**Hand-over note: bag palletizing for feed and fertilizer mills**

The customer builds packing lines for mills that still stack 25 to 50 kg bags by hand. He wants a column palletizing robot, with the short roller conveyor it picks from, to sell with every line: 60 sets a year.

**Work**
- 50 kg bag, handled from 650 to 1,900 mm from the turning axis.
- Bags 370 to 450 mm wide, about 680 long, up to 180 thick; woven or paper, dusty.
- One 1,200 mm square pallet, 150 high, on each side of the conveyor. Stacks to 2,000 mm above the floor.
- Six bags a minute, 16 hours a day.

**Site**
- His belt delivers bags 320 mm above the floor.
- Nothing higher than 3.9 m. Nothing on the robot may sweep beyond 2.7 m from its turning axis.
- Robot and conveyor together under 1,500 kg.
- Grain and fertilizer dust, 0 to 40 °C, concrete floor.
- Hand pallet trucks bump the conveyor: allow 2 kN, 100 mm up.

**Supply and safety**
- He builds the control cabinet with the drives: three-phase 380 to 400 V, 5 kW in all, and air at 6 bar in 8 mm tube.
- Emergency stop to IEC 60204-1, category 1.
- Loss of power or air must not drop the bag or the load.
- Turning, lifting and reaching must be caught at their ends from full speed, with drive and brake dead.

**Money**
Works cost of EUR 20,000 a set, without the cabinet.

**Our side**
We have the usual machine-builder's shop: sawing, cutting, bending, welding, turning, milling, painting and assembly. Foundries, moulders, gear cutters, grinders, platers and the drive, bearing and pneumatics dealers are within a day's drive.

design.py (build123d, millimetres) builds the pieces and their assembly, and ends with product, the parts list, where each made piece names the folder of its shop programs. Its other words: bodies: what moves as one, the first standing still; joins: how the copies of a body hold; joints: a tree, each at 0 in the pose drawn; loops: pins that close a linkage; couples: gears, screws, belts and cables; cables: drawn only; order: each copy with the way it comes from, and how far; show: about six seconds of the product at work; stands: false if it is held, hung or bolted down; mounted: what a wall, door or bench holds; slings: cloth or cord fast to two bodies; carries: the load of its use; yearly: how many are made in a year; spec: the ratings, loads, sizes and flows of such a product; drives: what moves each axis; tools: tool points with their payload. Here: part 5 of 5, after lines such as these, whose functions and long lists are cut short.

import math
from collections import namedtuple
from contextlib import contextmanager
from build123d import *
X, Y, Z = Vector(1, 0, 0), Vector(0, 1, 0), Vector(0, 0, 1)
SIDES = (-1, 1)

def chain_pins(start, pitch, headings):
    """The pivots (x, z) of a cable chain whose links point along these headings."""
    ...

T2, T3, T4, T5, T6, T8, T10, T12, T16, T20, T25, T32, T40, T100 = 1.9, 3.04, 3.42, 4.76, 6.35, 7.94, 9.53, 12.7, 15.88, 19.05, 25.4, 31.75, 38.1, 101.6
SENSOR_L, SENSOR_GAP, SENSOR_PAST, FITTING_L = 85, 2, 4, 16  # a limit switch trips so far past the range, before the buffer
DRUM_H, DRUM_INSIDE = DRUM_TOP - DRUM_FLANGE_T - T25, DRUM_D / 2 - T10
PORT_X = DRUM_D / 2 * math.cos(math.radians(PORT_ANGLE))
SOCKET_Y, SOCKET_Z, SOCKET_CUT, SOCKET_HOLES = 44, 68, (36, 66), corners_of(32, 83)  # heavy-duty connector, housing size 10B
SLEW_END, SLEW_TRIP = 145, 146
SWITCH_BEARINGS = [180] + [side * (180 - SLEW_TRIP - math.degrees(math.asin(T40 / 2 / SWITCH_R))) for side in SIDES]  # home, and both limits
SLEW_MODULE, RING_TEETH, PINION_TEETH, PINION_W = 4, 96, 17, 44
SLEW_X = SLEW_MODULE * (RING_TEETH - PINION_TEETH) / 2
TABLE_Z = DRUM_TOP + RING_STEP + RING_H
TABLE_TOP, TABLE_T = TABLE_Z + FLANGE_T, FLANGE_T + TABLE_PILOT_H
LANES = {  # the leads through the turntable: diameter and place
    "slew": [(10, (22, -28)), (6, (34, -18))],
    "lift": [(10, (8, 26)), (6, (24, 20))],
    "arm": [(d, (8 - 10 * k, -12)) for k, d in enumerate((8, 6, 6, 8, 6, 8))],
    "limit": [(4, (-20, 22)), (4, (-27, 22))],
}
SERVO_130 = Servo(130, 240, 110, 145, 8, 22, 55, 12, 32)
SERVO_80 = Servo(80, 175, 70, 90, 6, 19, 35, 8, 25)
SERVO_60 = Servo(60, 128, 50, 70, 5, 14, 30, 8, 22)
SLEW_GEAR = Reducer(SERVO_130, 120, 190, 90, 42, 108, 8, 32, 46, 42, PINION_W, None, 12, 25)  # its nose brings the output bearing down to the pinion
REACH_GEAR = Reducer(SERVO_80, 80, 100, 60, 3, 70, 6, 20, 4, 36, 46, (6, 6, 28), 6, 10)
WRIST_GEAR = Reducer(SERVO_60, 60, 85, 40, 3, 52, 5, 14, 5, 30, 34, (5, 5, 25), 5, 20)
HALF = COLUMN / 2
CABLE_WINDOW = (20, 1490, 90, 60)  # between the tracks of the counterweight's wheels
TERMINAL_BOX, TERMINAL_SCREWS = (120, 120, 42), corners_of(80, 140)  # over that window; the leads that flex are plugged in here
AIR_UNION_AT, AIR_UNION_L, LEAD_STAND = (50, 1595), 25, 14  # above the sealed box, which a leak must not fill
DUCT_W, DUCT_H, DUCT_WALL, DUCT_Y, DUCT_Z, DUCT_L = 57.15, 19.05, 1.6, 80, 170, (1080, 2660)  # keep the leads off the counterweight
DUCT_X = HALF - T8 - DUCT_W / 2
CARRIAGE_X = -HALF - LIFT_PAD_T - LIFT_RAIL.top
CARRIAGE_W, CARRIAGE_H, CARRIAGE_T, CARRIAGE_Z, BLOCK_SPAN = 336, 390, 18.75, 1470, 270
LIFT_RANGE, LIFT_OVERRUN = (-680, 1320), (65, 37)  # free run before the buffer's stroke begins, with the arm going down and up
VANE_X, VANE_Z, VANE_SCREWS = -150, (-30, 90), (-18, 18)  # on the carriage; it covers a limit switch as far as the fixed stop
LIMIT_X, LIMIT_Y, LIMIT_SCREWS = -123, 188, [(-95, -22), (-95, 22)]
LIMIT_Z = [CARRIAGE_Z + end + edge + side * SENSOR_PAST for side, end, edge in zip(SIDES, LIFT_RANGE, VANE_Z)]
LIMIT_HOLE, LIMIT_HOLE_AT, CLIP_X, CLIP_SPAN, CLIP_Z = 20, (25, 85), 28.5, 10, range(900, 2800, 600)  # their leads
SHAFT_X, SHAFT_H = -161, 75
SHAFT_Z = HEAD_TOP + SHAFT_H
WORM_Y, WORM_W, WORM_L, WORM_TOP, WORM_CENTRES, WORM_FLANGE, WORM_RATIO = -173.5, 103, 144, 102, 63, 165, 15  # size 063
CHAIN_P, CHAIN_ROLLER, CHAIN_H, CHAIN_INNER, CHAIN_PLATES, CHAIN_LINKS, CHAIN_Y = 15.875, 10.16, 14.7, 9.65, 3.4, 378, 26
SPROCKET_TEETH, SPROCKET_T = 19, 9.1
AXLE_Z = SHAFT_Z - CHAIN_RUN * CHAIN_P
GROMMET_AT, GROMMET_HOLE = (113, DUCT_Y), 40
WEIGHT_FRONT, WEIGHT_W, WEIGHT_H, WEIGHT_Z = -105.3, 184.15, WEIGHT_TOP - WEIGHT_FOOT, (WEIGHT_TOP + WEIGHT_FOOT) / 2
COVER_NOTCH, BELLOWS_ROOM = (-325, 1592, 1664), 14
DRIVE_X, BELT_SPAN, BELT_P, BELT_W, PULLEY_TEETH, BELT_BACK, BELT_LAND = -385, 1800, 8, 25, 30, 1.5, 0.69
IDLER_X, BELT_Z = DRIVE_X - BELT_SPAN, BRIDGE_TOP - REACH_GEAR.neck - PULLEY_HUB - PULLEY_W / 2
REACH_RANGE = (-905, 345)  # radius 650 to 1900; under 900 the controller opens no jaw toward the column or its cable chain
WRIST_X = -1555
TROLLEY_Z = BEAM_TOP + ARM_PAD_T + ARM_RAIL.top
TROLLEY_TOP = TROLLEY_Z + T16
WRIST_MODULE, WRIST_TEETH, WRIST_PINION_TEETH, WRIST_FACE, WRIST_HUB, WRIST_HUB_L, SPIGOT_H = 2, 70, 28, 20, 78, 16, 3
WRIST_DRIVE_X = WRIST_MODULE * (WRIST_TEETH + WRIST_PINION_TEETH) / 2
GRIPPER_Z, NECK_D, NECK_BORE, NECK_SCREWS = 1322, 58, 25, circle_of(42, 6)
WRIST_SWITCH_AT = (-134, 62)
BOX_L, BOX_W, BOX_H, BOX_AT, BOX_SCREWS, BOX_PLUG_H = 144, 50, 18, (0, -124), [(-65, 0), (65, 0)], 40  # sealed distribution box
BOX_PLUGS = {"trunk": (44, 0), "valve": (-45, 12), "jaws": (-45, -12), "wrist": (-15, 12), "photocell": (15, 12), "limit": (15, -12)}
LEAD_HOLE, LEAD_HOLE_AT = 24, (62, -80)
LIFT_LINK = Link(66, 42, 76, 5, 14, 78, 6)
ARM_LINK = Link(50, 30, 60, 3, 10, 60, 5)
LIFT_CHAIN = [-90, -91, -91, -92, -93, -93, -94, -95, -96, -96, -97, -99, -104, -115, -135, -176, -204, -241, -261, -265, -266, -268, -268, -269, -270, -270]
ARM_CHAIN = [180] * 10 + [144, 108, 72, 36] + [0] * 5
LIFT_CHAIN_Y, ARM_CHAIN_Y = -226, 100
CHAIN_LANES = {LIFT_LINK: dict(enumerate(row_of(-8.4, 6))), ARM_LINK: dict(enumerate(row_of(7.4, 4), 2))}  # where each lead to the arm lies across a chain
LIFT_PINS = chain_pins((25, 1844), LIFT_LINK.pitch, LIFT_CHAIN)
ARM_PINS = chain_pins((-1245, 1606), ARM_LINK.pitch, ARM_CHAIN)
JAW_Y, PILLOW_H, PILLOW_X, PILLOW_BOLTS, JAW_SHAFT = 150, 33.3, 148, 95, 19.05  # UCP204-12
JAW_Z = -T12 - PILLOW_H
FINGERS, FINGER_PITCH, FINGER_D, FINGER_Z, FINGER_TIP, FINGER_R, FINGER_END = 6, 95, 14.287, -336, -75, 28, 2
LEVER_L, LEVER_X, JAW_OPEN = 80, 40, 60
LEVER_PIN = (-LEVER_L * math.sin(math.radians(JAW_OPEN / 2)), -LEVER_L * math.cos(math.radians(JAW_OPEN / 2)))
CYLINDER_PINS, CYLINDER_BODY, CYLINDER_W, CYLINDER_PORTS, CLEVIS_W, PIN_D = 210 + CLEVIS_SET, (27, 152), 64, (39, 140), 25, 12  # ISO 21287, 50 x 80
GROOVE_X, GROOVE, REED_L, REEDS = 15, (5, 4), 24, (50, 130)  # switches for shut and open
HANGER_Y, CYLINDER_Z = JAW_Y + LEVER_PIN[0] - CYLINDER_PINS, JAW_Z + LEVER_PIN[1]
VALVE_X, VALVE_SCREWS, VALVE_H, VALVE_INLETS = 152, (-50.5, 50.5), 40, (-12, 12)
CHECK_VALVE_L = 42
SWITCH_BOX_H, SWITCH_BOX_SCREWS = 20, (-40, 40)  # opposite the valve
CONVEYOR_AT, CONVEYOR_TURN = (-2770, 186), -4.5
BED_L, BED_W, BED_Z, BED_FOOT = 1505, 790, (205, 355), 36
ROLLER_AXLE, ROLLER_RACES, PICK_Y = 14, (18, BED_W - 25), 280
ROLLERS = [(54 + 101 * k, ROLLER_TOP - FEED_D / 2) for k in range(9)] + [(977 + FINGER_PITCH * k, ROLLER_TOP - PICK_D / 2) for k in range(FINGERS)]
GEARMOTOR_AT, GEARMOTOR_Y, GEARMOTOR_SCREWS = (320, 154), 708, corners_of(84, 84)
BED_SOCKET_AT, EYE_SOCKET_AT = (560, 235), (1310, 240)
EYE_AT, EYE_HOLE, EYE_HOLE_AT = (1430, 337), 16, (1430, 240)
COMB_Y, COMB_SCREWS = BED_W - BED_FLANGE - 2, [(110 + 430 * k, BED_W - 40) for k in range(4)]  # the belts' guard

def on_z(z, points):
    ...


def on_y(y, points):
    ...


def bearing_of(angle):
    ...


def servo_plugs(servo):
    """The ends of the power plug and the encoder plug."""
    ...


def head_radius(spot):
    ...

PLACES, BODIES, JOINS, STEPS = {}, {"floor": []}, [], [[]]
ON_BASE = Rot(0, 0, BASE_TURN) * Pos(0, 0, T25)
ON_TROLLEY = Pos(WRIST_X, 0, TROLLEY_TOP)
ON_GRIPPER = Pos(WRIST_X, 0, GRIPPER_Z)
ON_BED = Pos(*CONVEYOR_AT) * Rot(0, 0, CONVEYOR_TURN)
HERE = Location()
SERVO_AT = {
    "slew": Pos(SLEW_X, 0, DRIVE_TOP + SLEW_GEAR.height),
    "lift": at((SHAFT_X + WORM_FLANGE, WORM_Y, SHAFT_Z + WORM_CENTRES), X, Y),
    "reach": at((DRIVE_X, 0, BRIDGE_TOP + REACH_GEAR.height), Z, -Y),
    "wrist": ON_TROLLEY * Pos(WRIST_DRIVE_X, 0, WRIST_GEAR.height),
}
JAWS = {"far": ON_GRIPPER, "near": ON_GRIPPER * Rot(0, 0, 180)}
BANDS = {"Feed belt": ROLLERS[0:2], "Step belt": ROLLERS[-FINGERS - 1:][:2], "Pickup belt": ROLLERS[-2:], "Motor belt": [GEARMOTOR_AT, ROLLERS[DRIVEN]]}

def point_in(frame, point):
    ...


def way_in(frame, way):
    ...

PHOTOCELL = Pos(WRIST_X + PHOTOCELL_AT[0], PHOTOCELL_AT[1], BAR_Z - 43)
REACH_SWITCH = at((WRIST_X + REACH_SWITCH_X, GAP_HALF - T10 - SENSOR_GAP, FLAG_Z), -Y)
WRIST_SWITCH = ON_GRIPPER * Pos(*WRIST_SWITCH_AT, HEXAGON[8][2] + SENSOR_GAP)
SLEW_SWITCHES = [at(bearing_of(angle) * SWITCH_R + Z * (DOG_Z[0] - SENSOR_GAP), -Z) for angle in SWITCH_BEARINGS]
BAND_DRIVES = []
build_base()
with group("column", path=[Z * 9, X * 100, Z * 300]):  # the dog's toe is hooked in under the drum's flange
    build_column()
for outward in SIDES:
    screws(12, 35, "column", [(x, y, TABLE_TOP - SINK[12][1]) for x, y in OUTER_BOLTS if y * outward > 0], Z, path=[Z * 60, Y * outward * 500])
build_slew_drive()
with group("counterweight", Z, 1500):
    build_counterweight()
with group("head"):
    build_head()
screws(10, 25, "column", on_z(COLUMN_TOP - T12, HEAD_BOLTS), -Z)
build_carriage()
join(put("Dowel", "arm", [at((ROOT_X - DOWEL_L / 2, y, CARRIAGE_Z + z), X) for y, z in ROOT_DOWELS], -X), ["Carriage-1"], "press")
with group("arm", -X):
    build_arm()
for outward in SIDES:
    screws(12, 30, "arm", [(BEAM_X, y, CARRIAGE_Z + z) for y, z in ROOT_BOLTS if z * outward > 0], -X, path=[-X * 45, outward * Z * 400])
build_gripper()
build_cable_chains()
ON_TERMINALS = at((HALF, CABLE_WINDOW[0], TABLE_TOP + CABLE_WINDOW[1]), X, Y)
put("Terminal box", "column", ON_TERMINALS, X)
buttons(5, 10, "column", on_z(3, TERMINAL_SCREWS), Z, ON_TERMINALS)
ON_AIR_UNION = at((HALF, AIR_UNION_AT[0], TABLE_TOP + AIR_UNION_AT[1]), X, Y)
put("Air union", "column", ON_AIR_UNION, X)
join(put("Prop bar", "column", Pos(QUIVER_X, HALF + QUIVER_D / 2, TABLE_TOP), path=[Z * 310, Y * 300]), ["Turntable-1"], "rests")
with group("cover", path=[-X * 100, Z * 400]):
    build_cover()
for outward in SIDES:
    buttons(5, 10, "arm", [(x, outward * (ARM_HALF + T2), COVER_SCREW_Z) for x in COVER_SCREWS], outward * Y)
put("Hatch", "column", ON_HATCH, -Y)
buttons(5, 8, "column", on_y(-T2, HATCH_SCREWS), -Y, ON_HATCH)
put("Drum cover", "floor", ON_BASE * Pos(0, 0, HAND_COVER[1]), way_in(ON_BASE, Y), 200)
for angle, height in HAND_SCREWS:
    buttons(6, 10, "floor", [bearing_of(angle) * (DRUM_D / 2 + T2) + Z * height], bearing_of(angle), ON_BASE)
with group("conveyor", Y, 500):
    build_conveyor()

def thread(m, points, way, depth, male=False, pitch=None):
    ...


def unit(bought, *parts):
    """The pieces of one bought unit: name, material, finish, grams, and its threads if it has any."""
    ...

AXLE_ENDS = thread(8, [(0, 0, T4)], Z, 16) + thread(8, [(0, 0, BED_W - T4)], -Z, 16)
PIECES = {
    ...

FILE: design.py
    **unit("self-adhesive edge strip for 2 mm sheet, 225 long", ("Notch edging", "rubber", "black rubber", 4)),
    **unit("cable P-clip, 4 mm", ("Lead clip", "PA66", "black plastic", 0.4)),
    **unit("three-phase gear motor 400 V 200 W, 9 to 1, 10 N m", ("Gearmotor", "aluminium", "dark grey paint", 6500, thread(8, on_z(0, GEARMOTOR_SCREWS), Z, 18)), ("Gearmotor shaft", "steel", "steel", 900)),
    **unit("poly-V pulley PJ 43, bore 15", ("Motor pulley", "steel", "blackened steel", 210, thread(6, [(16, 0, 15)], -X, 8.5))),
    **unit("conveyor roller 60 with ball bearings and poly-V head 43", ("Feed roller", "steel", "#33393c paint", 2300), ("Feed roller axle", "steel", "zinc steel", 930, AXLE_ENDS)),

    **unit("conveyor roller 42 with ball bearings and poly-V head 30", ("Pickup roller", "steel", "#5d6365 paint", 1650), ("Pickup roller axle", "steel", "zinc steel", 930, AXLE_ENDS)),
    **{name: {"bought": f"elastic poly-V belt 4 PJ {0.98 * (2 * math.dist(*ends) + math.pi * sum(map(head_radius, ends))):.0f}", "material": "rubber", "finish": "black rubber", "grams": 10}
       for name, ends in BANDS.items()},  # stretched 2 % as fitted
}
PIECES["Bellows"]["flexible"] = True


# ---------------------------------------------------------------- joints
def joint(name, kind, on, moves, where, axis, span=None, **more):
    return {"name": name, "type": kind, "on": on, "moves": moves, "at": where, "axis": axis, **({"range": span} if span else {}), **more}


def spindle(body, on, where, axis):
    return joint(body, "hinge", on, body, where, axis)


def chain_joints(name, on, pins, headings, y, on_tray=False):
    """Each link bends up to 50 degrees one way, and a little the other, unless the tray is under it."""
    bends = [0] + [a - b for a, b in zip(headings, headings[1:])]
    return [joint(f"{name} link {k}", "hinge", f"{name} link {k - 1}" if k > 1 else on, f"{name} link {k}", (x, y, z), Y, (-bend - (0 if on_tray and k == 1 else 10), 50 - bend), limp=True)
            for k, ((x, z), bend) in enumerate(zip(pins, bends), 1)]


JOINTS = [
    joint("slew", "hinge", "floor", "column", (0, 0, TABLE_Z), Z, (-SLEW_END, SLEW_END)),
    spindle("slew output", "column", (SLEW_X, 0, TABLE_TOP), Z),
    spindle("slew rotor", "column", SERVO_AT["slew"].position, Z),
    joint("lift", "slide", "column", "arm", (CARRIAGE_X, 0, CARRIAGE_Z), Z, LIFT_RANGE),
    spindle("head shaft", "column", (SHAFT_X, 0, SHAFT_Z), Y),
    spindle("lift rotor", "column", SERVO_AT["lift"].position, X),
    joint("counterweight", "slide", "column", "counterweight", (0, 0, WEIGHT_Z), -Z, LIFT_RANGE),
    *[spindle(f"return sprocket {k}", "column", (SHAFT_X, side * CHAIN_Y, AXLE_Z), Y) for k, side in enumerate(SIDES, 1)],
    joint("reach", "slide", "arm", "trolley", (WRIST_X, 0, TROLLEY_Z), -X, REACH_RANGE),
    spindle("reach output", "arm", (DRIVE_X, 0, BELT_Z), Z),
    spindle("reach rotor", "arm", SERVO_AT["reach"].position, Z),
    spindle("idler pulley", "arm", (IDLER_X, 0, BELT_Z), Z),
    joint("wrist", "hinge", "trolley", "gripper", (WRIST_X, 0, TROLLEY_TOP), Z, (-180, 180)),
    spindle("wrist output", "trolley", (WRIST_X + WRIST_DRIVE_X, 0, TROLLEY_TOP), Z),
    spindle("wrist rotor", "trolley", SERVO_AT["wrist"].position, Z),
    *[joint(f"{name} jaw", "hinge", "gripper", f"{name} jaw", point_in(side, (0, JAW_Y, JAW_Z)), way_in(side, X), (0, JAW_OPEN)) for name, side in JAWS.items()],
    *[spindle(f"{name} cylinder", "gripper", point_in(side, (LEVER_X, HANGER_Y, CYLINDER_Z)), X) for name, side in JAWS.items()],
    *[joint(f"{name} piston", "slide", f"{name} cylinder", f"{name} piston", point_in(side, (LEVER_X, 0, CYLINDER_Z)), way_in(side, Y), (0, LEVER_L)) for name, side in JAWS.items()],
    *chain_joints("column", "column", LIFT_PINS, LIFT_CHAIN, LIFT_CHAIN_Y),
    *chain_joints("arm", "arm", ARM_PINS, ARM_CHAIN, ARM_CHAIN_Y, on_tray=True),
    joint("conveyor", "hinge", "floor", "conveyor motor", point_in(ON_BED, (GEARMOTOR_AT[0], GEARMOTOR_Y, GEARMOTOR_AT[1])), way_in(ON_BED, Y)),
    *[spindle(f"roller {k}", "floor", point_in(ON_BED, (x, BED_W / 2, z)), way_in(ON_BED, Y)) for k, (x, z) in enumerate(ROLLERS, 1)],
]
LOOPS = [
    *[{"between": [f"{name} piston", f"{name} jaw"], "at": point_in(side, (LEVER_X, JAW_Y + LEVER_PIN[0], CYLINDER_Z)), "axis": X} for name, side in JAWS.items()],
    {"between": [f"column link {len(LIFT_CHAIN)}", "arm"], "at": on_y(LIFT_CHAIN_Y, LIFT_PINS)[-1], "axis": Y},
    {"between": [f"arm link {len(ARM_CHAIN)}", "trolley"], "at": on_y(ARM_CHAIN_Y, ARM_PINS)[-1], "axis": Y},
]
CHAIN_FEED, BELT_FEED = SPROCKET_TEETH * CHAIN_P / 360, PULLEY_TEETH * BELT_P / 360  # mm a degree of the wheel; anchors and clamp ride on the straight runs
COUPLES = [
    {"follows": "slew output", "drive": "slew", "ratio": -RING_TEETH / PINION_TEETH, "between": ["Slew pinion-1", "Slewing inner ring-1"], "planet": True},
    *[{"follows": "head shaft", "drive": "lift", "ratio": 1 / CHAIN_FEED, "between": [f"Head sprocket-{k}", "Chain anchor-2"], "belt": f"Lift chain-{k}"} for k in (1, 2)],
    *[{"follows": "counterweight", "drive": "head shaft", "ratio": CHAIN_FEED, "between": ["Chain anchor-1", f"Head sprocket-{k}"], "belt": f"Lift chain-{k}"} for k in (1, 2)],
    *[{"follows": f"return sprocket {k}", "drive": "head shaft", "between": [f"Return sprocket-{k}", f"Head sprocket-{k}"], "belt": f"Lift chain-{k}"} for k in (1, 2)],
    {"follows": "lift rotor", "drive": "head shaft", "ratio": WORM_RATIO, "between": ["Worm-1", "Worm wheel-1"], "unit": True},
    {"follows": "reach output", "drive": "reach", "ratio": -1 / BELT_FEED, "between": ["Drive pulley-1", "Belt clamp-1"], "belt": "Reach belt-1"},
    {"follows": "idler pulley", "drive": "reach output", "between": ["Idler pulley-1", "Drive pulley-1"], "belt": "Reach belt-1"},
    {"follows": "wrist output", "drive": "wrist", "ratio": -WRIST_TEETH / WRIST_PINION_TEETH, "between": ["Wrist pinion-1", "Wrist wheel-1"]},
    *[{"follows": f"{axis.lower()} rotor", "drive": f"{axis.lower()} output", "ratio": reducer.ratio, "between": [f"{axis} reducer input-1", f"{axis} reducer output-1"], "unit": True}
      for axis, reducer in (("Slew", SLEW_GEAR), ("Reach", REACH_GEAR), ("Wrist", WRIST_GEAR))],
    *BAND_DRIVES,
]
DRIVES = [
    {"joint": "slew", "by": ["Slew servo stator-1", "Slew servo rotor-1"], "rated": 920, "peak": 2000, "speed": 85, "brake": True},  # 7.2 N m x 25 x 96 / 17 x 0.91
    {"joint": "lift", "by": ["Lift servo stator-1", "Lift servo rotor-1"], "rated": 2450, "peak": 5000, "speed": 670, "brake": True},  # 9.5 N m x 15 x 0.83 / 48 mm
    {"joint": "reach", "by": ["Reach servo stator-1", "Reach servo rotor-1"], "rated": 590, "peak": 1400, "speed": 1200, "brake": True},  # 2.4 N m x 10 x 0.94 / 38 mm
    {"joint": "wrist", "by": ["Wrist servo stator-1", "Wrist servo rotor-1"], "rated": 57, "peak": 140, "speed": 180, "brake": True},  # 1.27 N m x 20 x 70 / 28 x 0.9
    *[{"joint": f"{name} jaw", "by": [f"Jaw cylinder-{k}", f"Jaw piston-{k}"], "rated": 55, "peak": 72, "speed": 200} for k, name in enumerate(JAWS, 1)],  # 1057 N x 69 mm
    {"joint": "conveyor", "by": ["Gearmotor-1", "Gearmotor shaft-1"], "rated": 10, "peak": 18, "speed": 900},
]


# ---------------------------------------------------------------- cables
def run(body, d, *corners, frame=HERE):
    """Points of a cable that goes straight from corner to corner and rounds each with 3.4 diameters' radius."""
    corners = [point_in(frame, c) for c in corners]
    ways = [(b - a).normalized() for a, b in zip(corners, corners[1:])]
    points = [[body, corners[0], ways[0]]]
    for corner, before, after in zip(corners[1:], ways, ways[1:]):
        back = max(3.4 * d * math.tan(math.radians(before.get_angle(after)) / 2), 6)
        points += [[body, corner - before * back, before], [body, corner + after * back, after]]
    return points + [[body, corners[-1], ways[-1]]]


def in_chain(name, pins, y):
    spots = [Vector(p) for p in on_y(y, pins)]
    return [[f"{name} link {k}", (a + b) / 2, (b - a).normalized()] for k, (a, b) in enumerate(zip(spots, spots[1:]), 1)]


def plug(axis, servo, which):
    return point_in(SERVO_AT[axis], servo_plugs(servo)[which])


def from_base(d, socket, pin, lane):
    """From a socket of the base in a slack loop round the drum, which takes up the slew, and up its middle."""
    start = Vector(PORT_X - (8 if socket else 12 - T10), socket * SOCKET_Y, SOCKET_Z + pin)
    z = start.Z - (0 if socket else 34)  # the air hose passes under the cables
    r, last = (140, -165) if socket > 0 else (195, -215)
    spiral = {-50: r, (last - 20) / 2: r, last + 30: r, last: 0.7 * r}  # bearing: radius
    loop = [point_in(ON_BASE, p) for p in (start, start - X * (90 if socket > 0 else 50), *[bearing_of(turn) * r + Z * z for turn, r in spiral.items()])]
    return run("floor", d, *loop, (*lane, T25 + z), (*lane, T25 + z + 45))


def slew_lead(d, which):
    lane, y = LANES["slew"][which][1], -74
    end, level, out = plug("slew", SERVO_130, which), TABLE_TOP + 38 - 12 * which, 295 + 12 * which
    return from_base(d, 2 * which - 1, 24, lane) + run("column", d, (*lane, TABLE_Z), (*lane, level), (80, y, level), (out - 55, y, level), (out, 0, end.Z - 70), (out, 0, end.Z), end)


def lift_lead(d, which):
    lane = LANES["lift"][which][1]
    end, level, (x, y) = plug("lift", SERVO_130, which), TABLE_TOP + 62 - 12 * which, GROMMET_AT
    x += 12 * which - 5
    return from_base(d, 2 * which - 1, 12, lane) + run("column", d, (*lane, TABLE_Z), (*lane, level), (x, y, level), (x, y, end.Z), end + Y * 60, end)


def slew_switch_lead(d, k):
    """From the signal socket along the drum's floor, outside the slack loops."""
    start = Vector(PORT_X - 8, SOCKET_Y + (10, -10, 0)[k], SOCKET_Z - 28)
    down, plug_end = point_in(ON_BASE, start - X * (20, 30, 30)[k]), point_in(SLEW_SWITCHES[k], Z * SENSOR_L)
    floor = T25 + d
    wall = [bearing_of(angle) * (DRUM_INSIDE - 8) + Z * floor for angle in range(20, round(SWITCH_BEARINGS[k]) - 15, 20)]
    return run("floor", d, point_in(ON_BASE, start), down, (down.X, down.Y, floor), *wall, (plug_end.X, plug_end.Y, floor), plug_end)


def riser_lead(d, k, socket, pin):
    """The fixed part of the k-th of the six leads to the arm: from the base to the back of the terminal box, the hose to the air union."""
    lane, level, riser = LANES["arm"][k][1], TABLE_TOP + 50 + 7.6 * k, DUCT_X + 21 - 8.4 * k
    x, y, z = point_in(ON_TERMINALS, X * 12 * (k - 2.5)) if socket else point_in(ON_AIR_UNION, -Z * 12)
    mouth, rise = TABLE_TOP + DUCT_Z + DUCT_L[0] + 20, x - 36
    way = [(riser, -DUCT_Y, level), (riser, -DUCT_Y, mouth), (rise, y, ON_TERMINALS.position.Z - 60), (rise, y, z), (x, y, z)]
    return from_base(d, socket, pin, lane) + run("column", d, (*lane, TABLE_Z), (*lane, level), *way)


def arm_lead(d, k):
    """Its flexing part: from the side of the terminal box, or from the air union, to the moving end of the column's cable chain."""
    (x0, z0), (x1, z1), y = LIFT_PINS[0], LIFT_PINS[-1], LIFT_CHAIN_Y + CHAIN_LANES[LIFT_LINK][k]
    z, wrap, entry = z0 + 34 + 8.6 * k, HALF + LEAD_STAND, CABLE_WINDOW[0] - TERMINAL_BOX[0] / 2 - 8
    elbow = point_in(ON_AIR_UNION, (-AIR_UNION_L, 0, LEAD_STAND))
    start = [(wrap, entry, z)] if k < len(LANES["arm"]) - 1 else [elbow, (wrap, entry, elbow.Z), (wrap, entry - 70, z)]
    column = run("column", d, *start, (wrap, -wrap, z), (x0 + 42, y, z), (x0, y, z), (x0, y, z0))
    return column + in_chain("column", LIFT_PINS, y), Vector(x1, y, z1 + 30)


def reach_lead(d, which):
    points, start = arm_lead(d, which)
    end, z, y = plug("reach", SERVO_80, which), COVER_NOTCH[1] + 10 + 9 * which, -125 - 10 * which
    return points + run("arm", d, start, (start.X, start.Y, z), (start.X, y, z), (end.X, y, end.Z), end)


def trolley_lead(d, k):
    """As far as the moving end of the arm's cable chain."""
    points, start = arm_lead(d, k)
    (x0, z0), (x1, z1), z, y = ARM_PINS[0], ARM_PINS[-1], COVER_NOTCH[1] + 14 + 9 * k, ARM_CHAIN_Y + CHAIN_LANES[ARM_LINK][k]
    tray = run("arm", d, start, (start.X, start.Y, z), (start.X, y, z), (start.X - 70, y, z), (start.X - 250, y, z0), (x0, y, z0))
    return points + tray + in_chain("arm", ARM_PINS, y), Vector(x1 + 20, y, z1)


def wrist_lead(d, which):
    points, start = trolley_lead(d, 3 - which)
    end = plug("wrist", SERVO_60, which)
    x = end.X + 36 - 9 * which
    return points + run("trolley", d, start, (x, start.Y, start.Z), (x, end.Y, end.Z), end)


def on_box(name, height=0):
    x, y = BOX_PLUGS[name]
    return point_in(ON_TROLLEY, (BOX_AT[0] + x, BOX_AT[1] + y, BOX_H + BOX_PLUG_H + height))


def trunk_lead(d):
    points, start = trolley_lead(d, 4)
    x = WRIST_X + 195
    return points + run("trolley", d, start, (x, start.Y, start.Z), (x, on_box("trunk").Y, start.Z - 20), on_box("trunk", 70), on_box("trunk"))


def through_wrist(d, which):
    y = (-5, 5)[which]
    inlet = Vector(VALVE_X - 16 - (CHECK_VALVE_L, FITTING_L)[which], VALVE_INLETS[which], -T12 - 32)
    return run("gripper", d, (0, y, 0), (0, y, inlet.Z), inlet - X * 25, inlet, frame=ON_GRIPPER)


def air_hose(d):
    points, start = trolley_lead(d, 5)
    x = WRIST_X + 204
    return points + run("trolley", d, start, (x, start.Y, start.Z), (x, -55, start.Z), (WRIST_X + 50, -55, start.Z), (WRIST_X, -5, start.Z), (WRIST_X, -5, TROLLEY_TOP + 30)) + through_wrist(d, 0)


def valve_lead(d):
    top = on_box("valve", 30)
    return run("trolley", d, on_box("valve"), top, (WRIST_X - 45, 5, top.Z), (WRIST_X, 5, top.Z), (WRIST_X, 5, TROLLEY_TOP + 30)) + through_wrist(d, 1)


def jaw_switch_lead(d):
    top, x, z = on_box("jaws", 45), -7, -T12 - SWITCH_BOX_H / 2
    trolley = run("trolley", d, on_box("jaws"), top, (WRIST_X - 70, 0, top.Z), (WRIST_X + x, 0, top.Z), (WRIST_X + x, 0, TROLLEY_TOP + 30))
    return trolley + run("gripper", d, (x, 0, 10), (x, 0, z), (15 + BOX_PLUG_H - VALVE_X, 0, z), frame=ON_GRIPPER)


def reed_lead(d, side, reed):
    x, y, z = side * (LEVER_X - GROOVE_X), side * (HANGER_Y + reed), CYLINDER_Z + CYLINDER_W / 2
    points = run("gripper", d, (-VALVE_X, y, -T12 - SWITCH_BOX_H - FITTING_L), (-VALVE_X, y, z + 18), (x, y, z + 18), (x, y, z), frame=ON_GRIPPER)
    return ending_on_cylinder(points, side)


def ending_on_cylinder(points, side):
    return points[:-2] + [["far cylinder" if side > 0 else "near cylinder", *point[1:]] for point in points[-2:]]


def trolley_sensor_lead(d, name, sensor, straight, shift, *via):
    start, turn = point_in(sensor, Z * SENSOR_L), point_in(sensor, Z * (SENSOR_L + straight))
    x, y, top = WRIST_X + LEAD_HOLE_AT[0] + shift[0], LEAD_HOLE_AT[1] + shift[1], on_box(name, 30 + 1.5 * shift[0])
    return run("trolley", d, start, turn, *[(WRIST_X + a, b, turn.Z) for a, b in via], (x, y, turn.Z), (x, y, top.Z), top, on_box(name))


def bag_eye_lead(d):
    (x, z), low, out = EYE_AT, EYE_HOLE_AT[1], BED_W + 45
    return run("floor", d, (x, COMB_Y + SENSOR_L, z), (x, out, z), (x, out, low), (x, BED_W - 35, low), *[(EYE_SOCKET_AT[0], BED_W - y, low) for y in (35, 12)], frame=ON_BED)


def limit_lead(d, which):
    lane, level, x, z = LANES["limit"][1 - which][1], TABLE_TOP + LIMIT_HOLE_AT[1], CLIP_X + 7 * (which - 1), LIMIT_Z[which]
    wall = [(x, HALF - 23, level), (x, HALF + 22, level), (x, HALF + 22, level + 30), (x, HALF + 3.2, level + 80), (x, HALF + 3.2, z - 90)]
    way = wall + [(x, LIMIT_Y, z), (VANE_X + SENSOR_GAP + SENSOR_L, LIMIT_Y, z)]
    return from_base(d, 1, 6 - 12 * which, lane) + run("column", d, (*lane, TABLE_Z), (*lane, level), *way)


def jaw_hose(d, side, port):
    y, tip = side * (HANGER_Y + port), side * (LEVER_X + CYLINDER_W / 2 + FITTING_L)
    under = [] if side > 0 else [(VALVE_X, y, CYLINDER_Z - 55), (tip - 35, y, CYLINDER_Z - 55)]
    points = run("gripper", d, (VALVE_X, y, -T12 - VALVE_H - FITTING_L), *under, (VALVE_X if side > 0 else tip - 35, y, CYLINDER_Z), (tip, y, CYLINDER_Z), frame=ON_GRIPPER)
    return ending_on_cylinder(points, side)


def cable(d, finish, way, *more):
    return {"d": d, "finish": finish, "through": way(d, *more)}


# Supply, all from the control cabinet (3 x 380 V, 5 kW) through the sockets of base and conveyor:
#   power socket: four servo drives, 400 V: slew 4.5 A (13 peak) and lift 6 A (16 peak) on 4 x 1.5 mm2, each with a pair for its
#     24 V 0.9 A brake from the drive's brake output; reach 2.2 A (7 peak) and wrist 1.3 A (4 peak) on 4 x 0.75 mm2, each with a
#     pair for its 24 V 0.4 A brake, both from one brake relay
#   signal socket: four encoder leads (5 V, 0.2 A, and the battery of the turn counter) to their drives; 24 V 2 A, fused, and PLC
#     inputs for the slew's home switch and two limit switches and the lift's two; one trunk to the trolley's distribution box,
#     two outputs (0.13 A) for the valve's coils
#   air inlet: 6 bar from the cabinet's air unit, which has the dump valve and the pressure switch; 8 mm tube to the jaw valve
#   conveyor socket: 3 x 400 V 0.7 A from the cabinet's inverter
# The controller lifts only with both jaws shut and the pressure up, and comes down on a bag only with both open.
# The wrist switch gives that axis its reference, and stops it if the target runs on through, at 183 degrees.
# The cabinet's stop button acts on a two-channel safety relay (IEC 60204-1, category 1): the drives brake at peak torque, and
# 0.6 s later it takes the torque off them and drops all four brakes, which also fall in a power cut. It stops the rollers, dumps
# the air and drops the valve's coils at once: the closed centre stops the jaws where they are and keeps the bag gripped.
# If the hose bursts, the check valve keeps the pressure in the cylinders.
# Each drive has its breaker in the cabinet. Each motor is earthed by the fourth core of its lead, and the base by its two M12 bolts.
# The robot works inside the user's fence, whose gate is wired to the same safety relay.
RUBBER, TUBE = "black rubber", "#c9ccd0 plastic"
CABLES = [
    *[cable(d, RUBBER, way, which) for name, way in (("slew", slew_lead), ("lift", lift_lead), ("limit", limit_lead)) for which, (d, _) in enumerate(LANES[name])],
    *[cable(LANES["arm"][k][0], RUBBER, riser_lead, k, *start) for k, start in enumerate([(-1, 0), (1, 0), (1, -12), (-1, -12), (1, -22), (0, 0)])],
    cable(8, RUBBER, reach_lead, 0),
    cable(6, RUBBER, reach_lead, 1),
    cable(8, RUBBER, wrist_lead, 0),
    cable(6, RUBBER, wrist_lead, 1),
    cable(6, RUBBER, trunk_lead),
    cable(8, RUBBER, air_hose),
    cable(4, RUBBER, valve_lead),
    cable(4, RUBBER, jaw_switch_lead),
    *[cable(3, RUBBER, reed_lead, side, reed) for side in SIDES for reed in REEDS],
    cable(4, RUBBER, trolley_sensor_lead, "photocell", PHOTOCELL, 45, (4, -2)),
    cable(4, RUBBER, trolley_sensor_lead, "limit", REACH_SWITCH, 45, (-1, -4)),
    cable(4, RUBBER, trolley_sensor_lead, "wrist", WRIST_SWITCH, 18, (-4, 3), (LEAD_HOLE_AT[0], WRIST_SWITCH_AT[1])),
    *[cable(4, RUBBER, slew_switch_lead, k) for k in range(len(SLEW_SWITCHES))],
    cable(4, RUBBER, bag_eye_lead),
    *[cable(6, TUBE, jaw_hose, side, port) for side in SIDES for port in CYLINDER_PORTS],
    {"d": 8, "finish": RUBBER, "through": run("floor", 8, (GEARMOTOR_AT[0] + 90, GEARMOTOR_Y - 135, GEARMOTOR_AT[1]), (BED_SOCKET_AT[0], GEARMOTOR_Y - 135, GEARMOTOR_AT[1]),
                                              (BED_SOCKET_AT[0], GEARMOTOR_Y, BED_SOCKET_AT[1]), (BED_SOCKET_AT[0], BED_W - 12, BED_SOCKET_AT[1]), frame=ON_BED)},
]


# Degrees or mm a second squared. With a bag at full reach they ask 1360 N m of the slew, 1700 N of the lift and 320 N of the reach.
RAMPS = {"slew": 120, "lift": 2000, "reach": 3000, "wrist": 360, "far jaw": 2000, "near jaw": 2000, "conveyor": 3000}
SPEEDS = {drive["joint"]: drive["speed"] for drive in DRIVES}


def least_time(name, distance):
    top = min(SPEEDS[name], math.sqrt(abs(distance) * RAMPS[name]))
    return abs(distance) / top + top / RAMPS[name]


def covered(name, distance, seconds, t):
    """How far an axis has come at time t of a move: it ramps up, runs steadily and ramps down."""
    ramp = (seconds - math.sqrt(max(seconds ** 2 - 4 * abs(distance) / RAMPS[name], 0))) / 2
    return math.copysign(RAMPS[name], distance) * (t ** 2 - max(t - ramp, 0) ** 2 - max(t + ramp - seconds, 0) ** 2) / 2


def chain_pose(name, link, headings, move):
    """The bends of a cable chain's inner pivots when its end has moved by (x, z): the loop rolls along the chain."""
    last, middle = len(headings) - 1, min(range(len(headings)), key=lambda k: abs(headings[k] - headings[0] + 90))

    def rolled(shift, stretch):
        places = [min(max(middle + (k + shift - middle) * stretch, 0), last - 1e-9) for k in range(last + 1)]
        return [headings[int(s)] + (headings[int(s) + 1] - headings[int(s)]) * (s % 1) for s in places]

    def miss(shift, stretch):
        return Vector(chain_pins((0, 0), link.pitch, rolled(shift, stretch))[-1]) - Vector(chain_pins(move, link.pitch, headings)[-1])

    shift, stretch = sum(move) / (2 * link.pitch), 1
    for _ in range(8):
        off = miss(shift, stretch)
        a, b = (miss(shift + 0.001, stretch) - off) * 1000, (miss(shift, stretch + 0.001) - off) * 1000
        shift, stretch = shift - off.cross(b).Z / a.cross(b).Z, stretch - a.cross(off).Z / a.cross(b).Z
    turns = [new - old for new, old in zip(rolled(shift, stretch), headings)]
    return {f"{name} link {k + 1}": round(turns[k - 1] - turns[k], 6) for k in range(1, last)}


def work_cycle():
    bag = point_in(ON_BED, (ROLLERS[-FINGERS][0] + (FINGERS / 2 - 1) * FINGER_PITCH, PICK_Y, 0))
    bearing = math.degrees(math.atan2(-bag.Y, -bag.X))
    shut, opened = ({f"{name} jaw": angle for name in JAWS} for angle in (0, JAW_OPEN))
    moves = [
        {"slew": bearing, "reach": bag.length + WRIST_X, "wrist": CONVEYOR_TURN - bearing, "lift": -200, **opened, "conveyor": 360},
        {"lift": -642, "conveyor": 900},
        shut,
        {"lift": -200},
        {"slew": 95, "lift": 850, "reach": -550, "wrist": 90},
        {"lift": 770},
        opened,
        {"slew": 0, "lift": 0, "reach": 0, "wrist": 0, **shut},
    ]
    pose, steps = dict.fromkeys(moves[0], 0), []
    for goal in moves:
        start = dict(pose)
        count = math.ceil(round(10 * max(least_time(name, value - start[name]) for name, value in goal.items()), 3))
        seconds = count / 10
        for k in range(1, count + 1):
            pose.update({name: round(start[name] + covered(name, value - start[name], seconds, k / 10), 6) for name, value in goal.items()})
            chains = {**chain_pose("column", LIFT_LINK, LIFT_CHAIN, (0, pose["lift"])), **chain_pose("arm", ARM_LINK, ARM_CHAIN, (-pose["reach"], 0))}
            steps.append({"move": {**pose, **chains}, "seconds": seconds / count, "steady": True})
    return steps


product = {
    "name": "Column palletizing robot",
    "yearly": 60,
    "pieces": PIECES,
    "bodies": BODIES,
    "joins": JOINS,
    "joints": JOINTS,
    "loops": LOOPS,
    "couples": COUPLES,
    "drives": DRIVES,
    "slings": [["Bellows-1", "column", "arm"]],
    "tools": [{"on": "Gripper frame-1", "at": [WRIST_X, 0, GRIPPER_Z - 290], "payload_kg": 50}],
    "carries": [{"on": [f"Finger-{k + 1}" for k in range(2 * FINGERS)], "newtons": 490}],
    "cables": CABLES,
    "order": STEPS[0],
    "show": work_cycle(),
    "stands": False,
    "mounted": ["Base plate-1"] + [f"Foot plate-{k + 1}" for k in range(4)],
    "spec": {"grams": 1300000, "volts": 400, "watts": 5000},
}
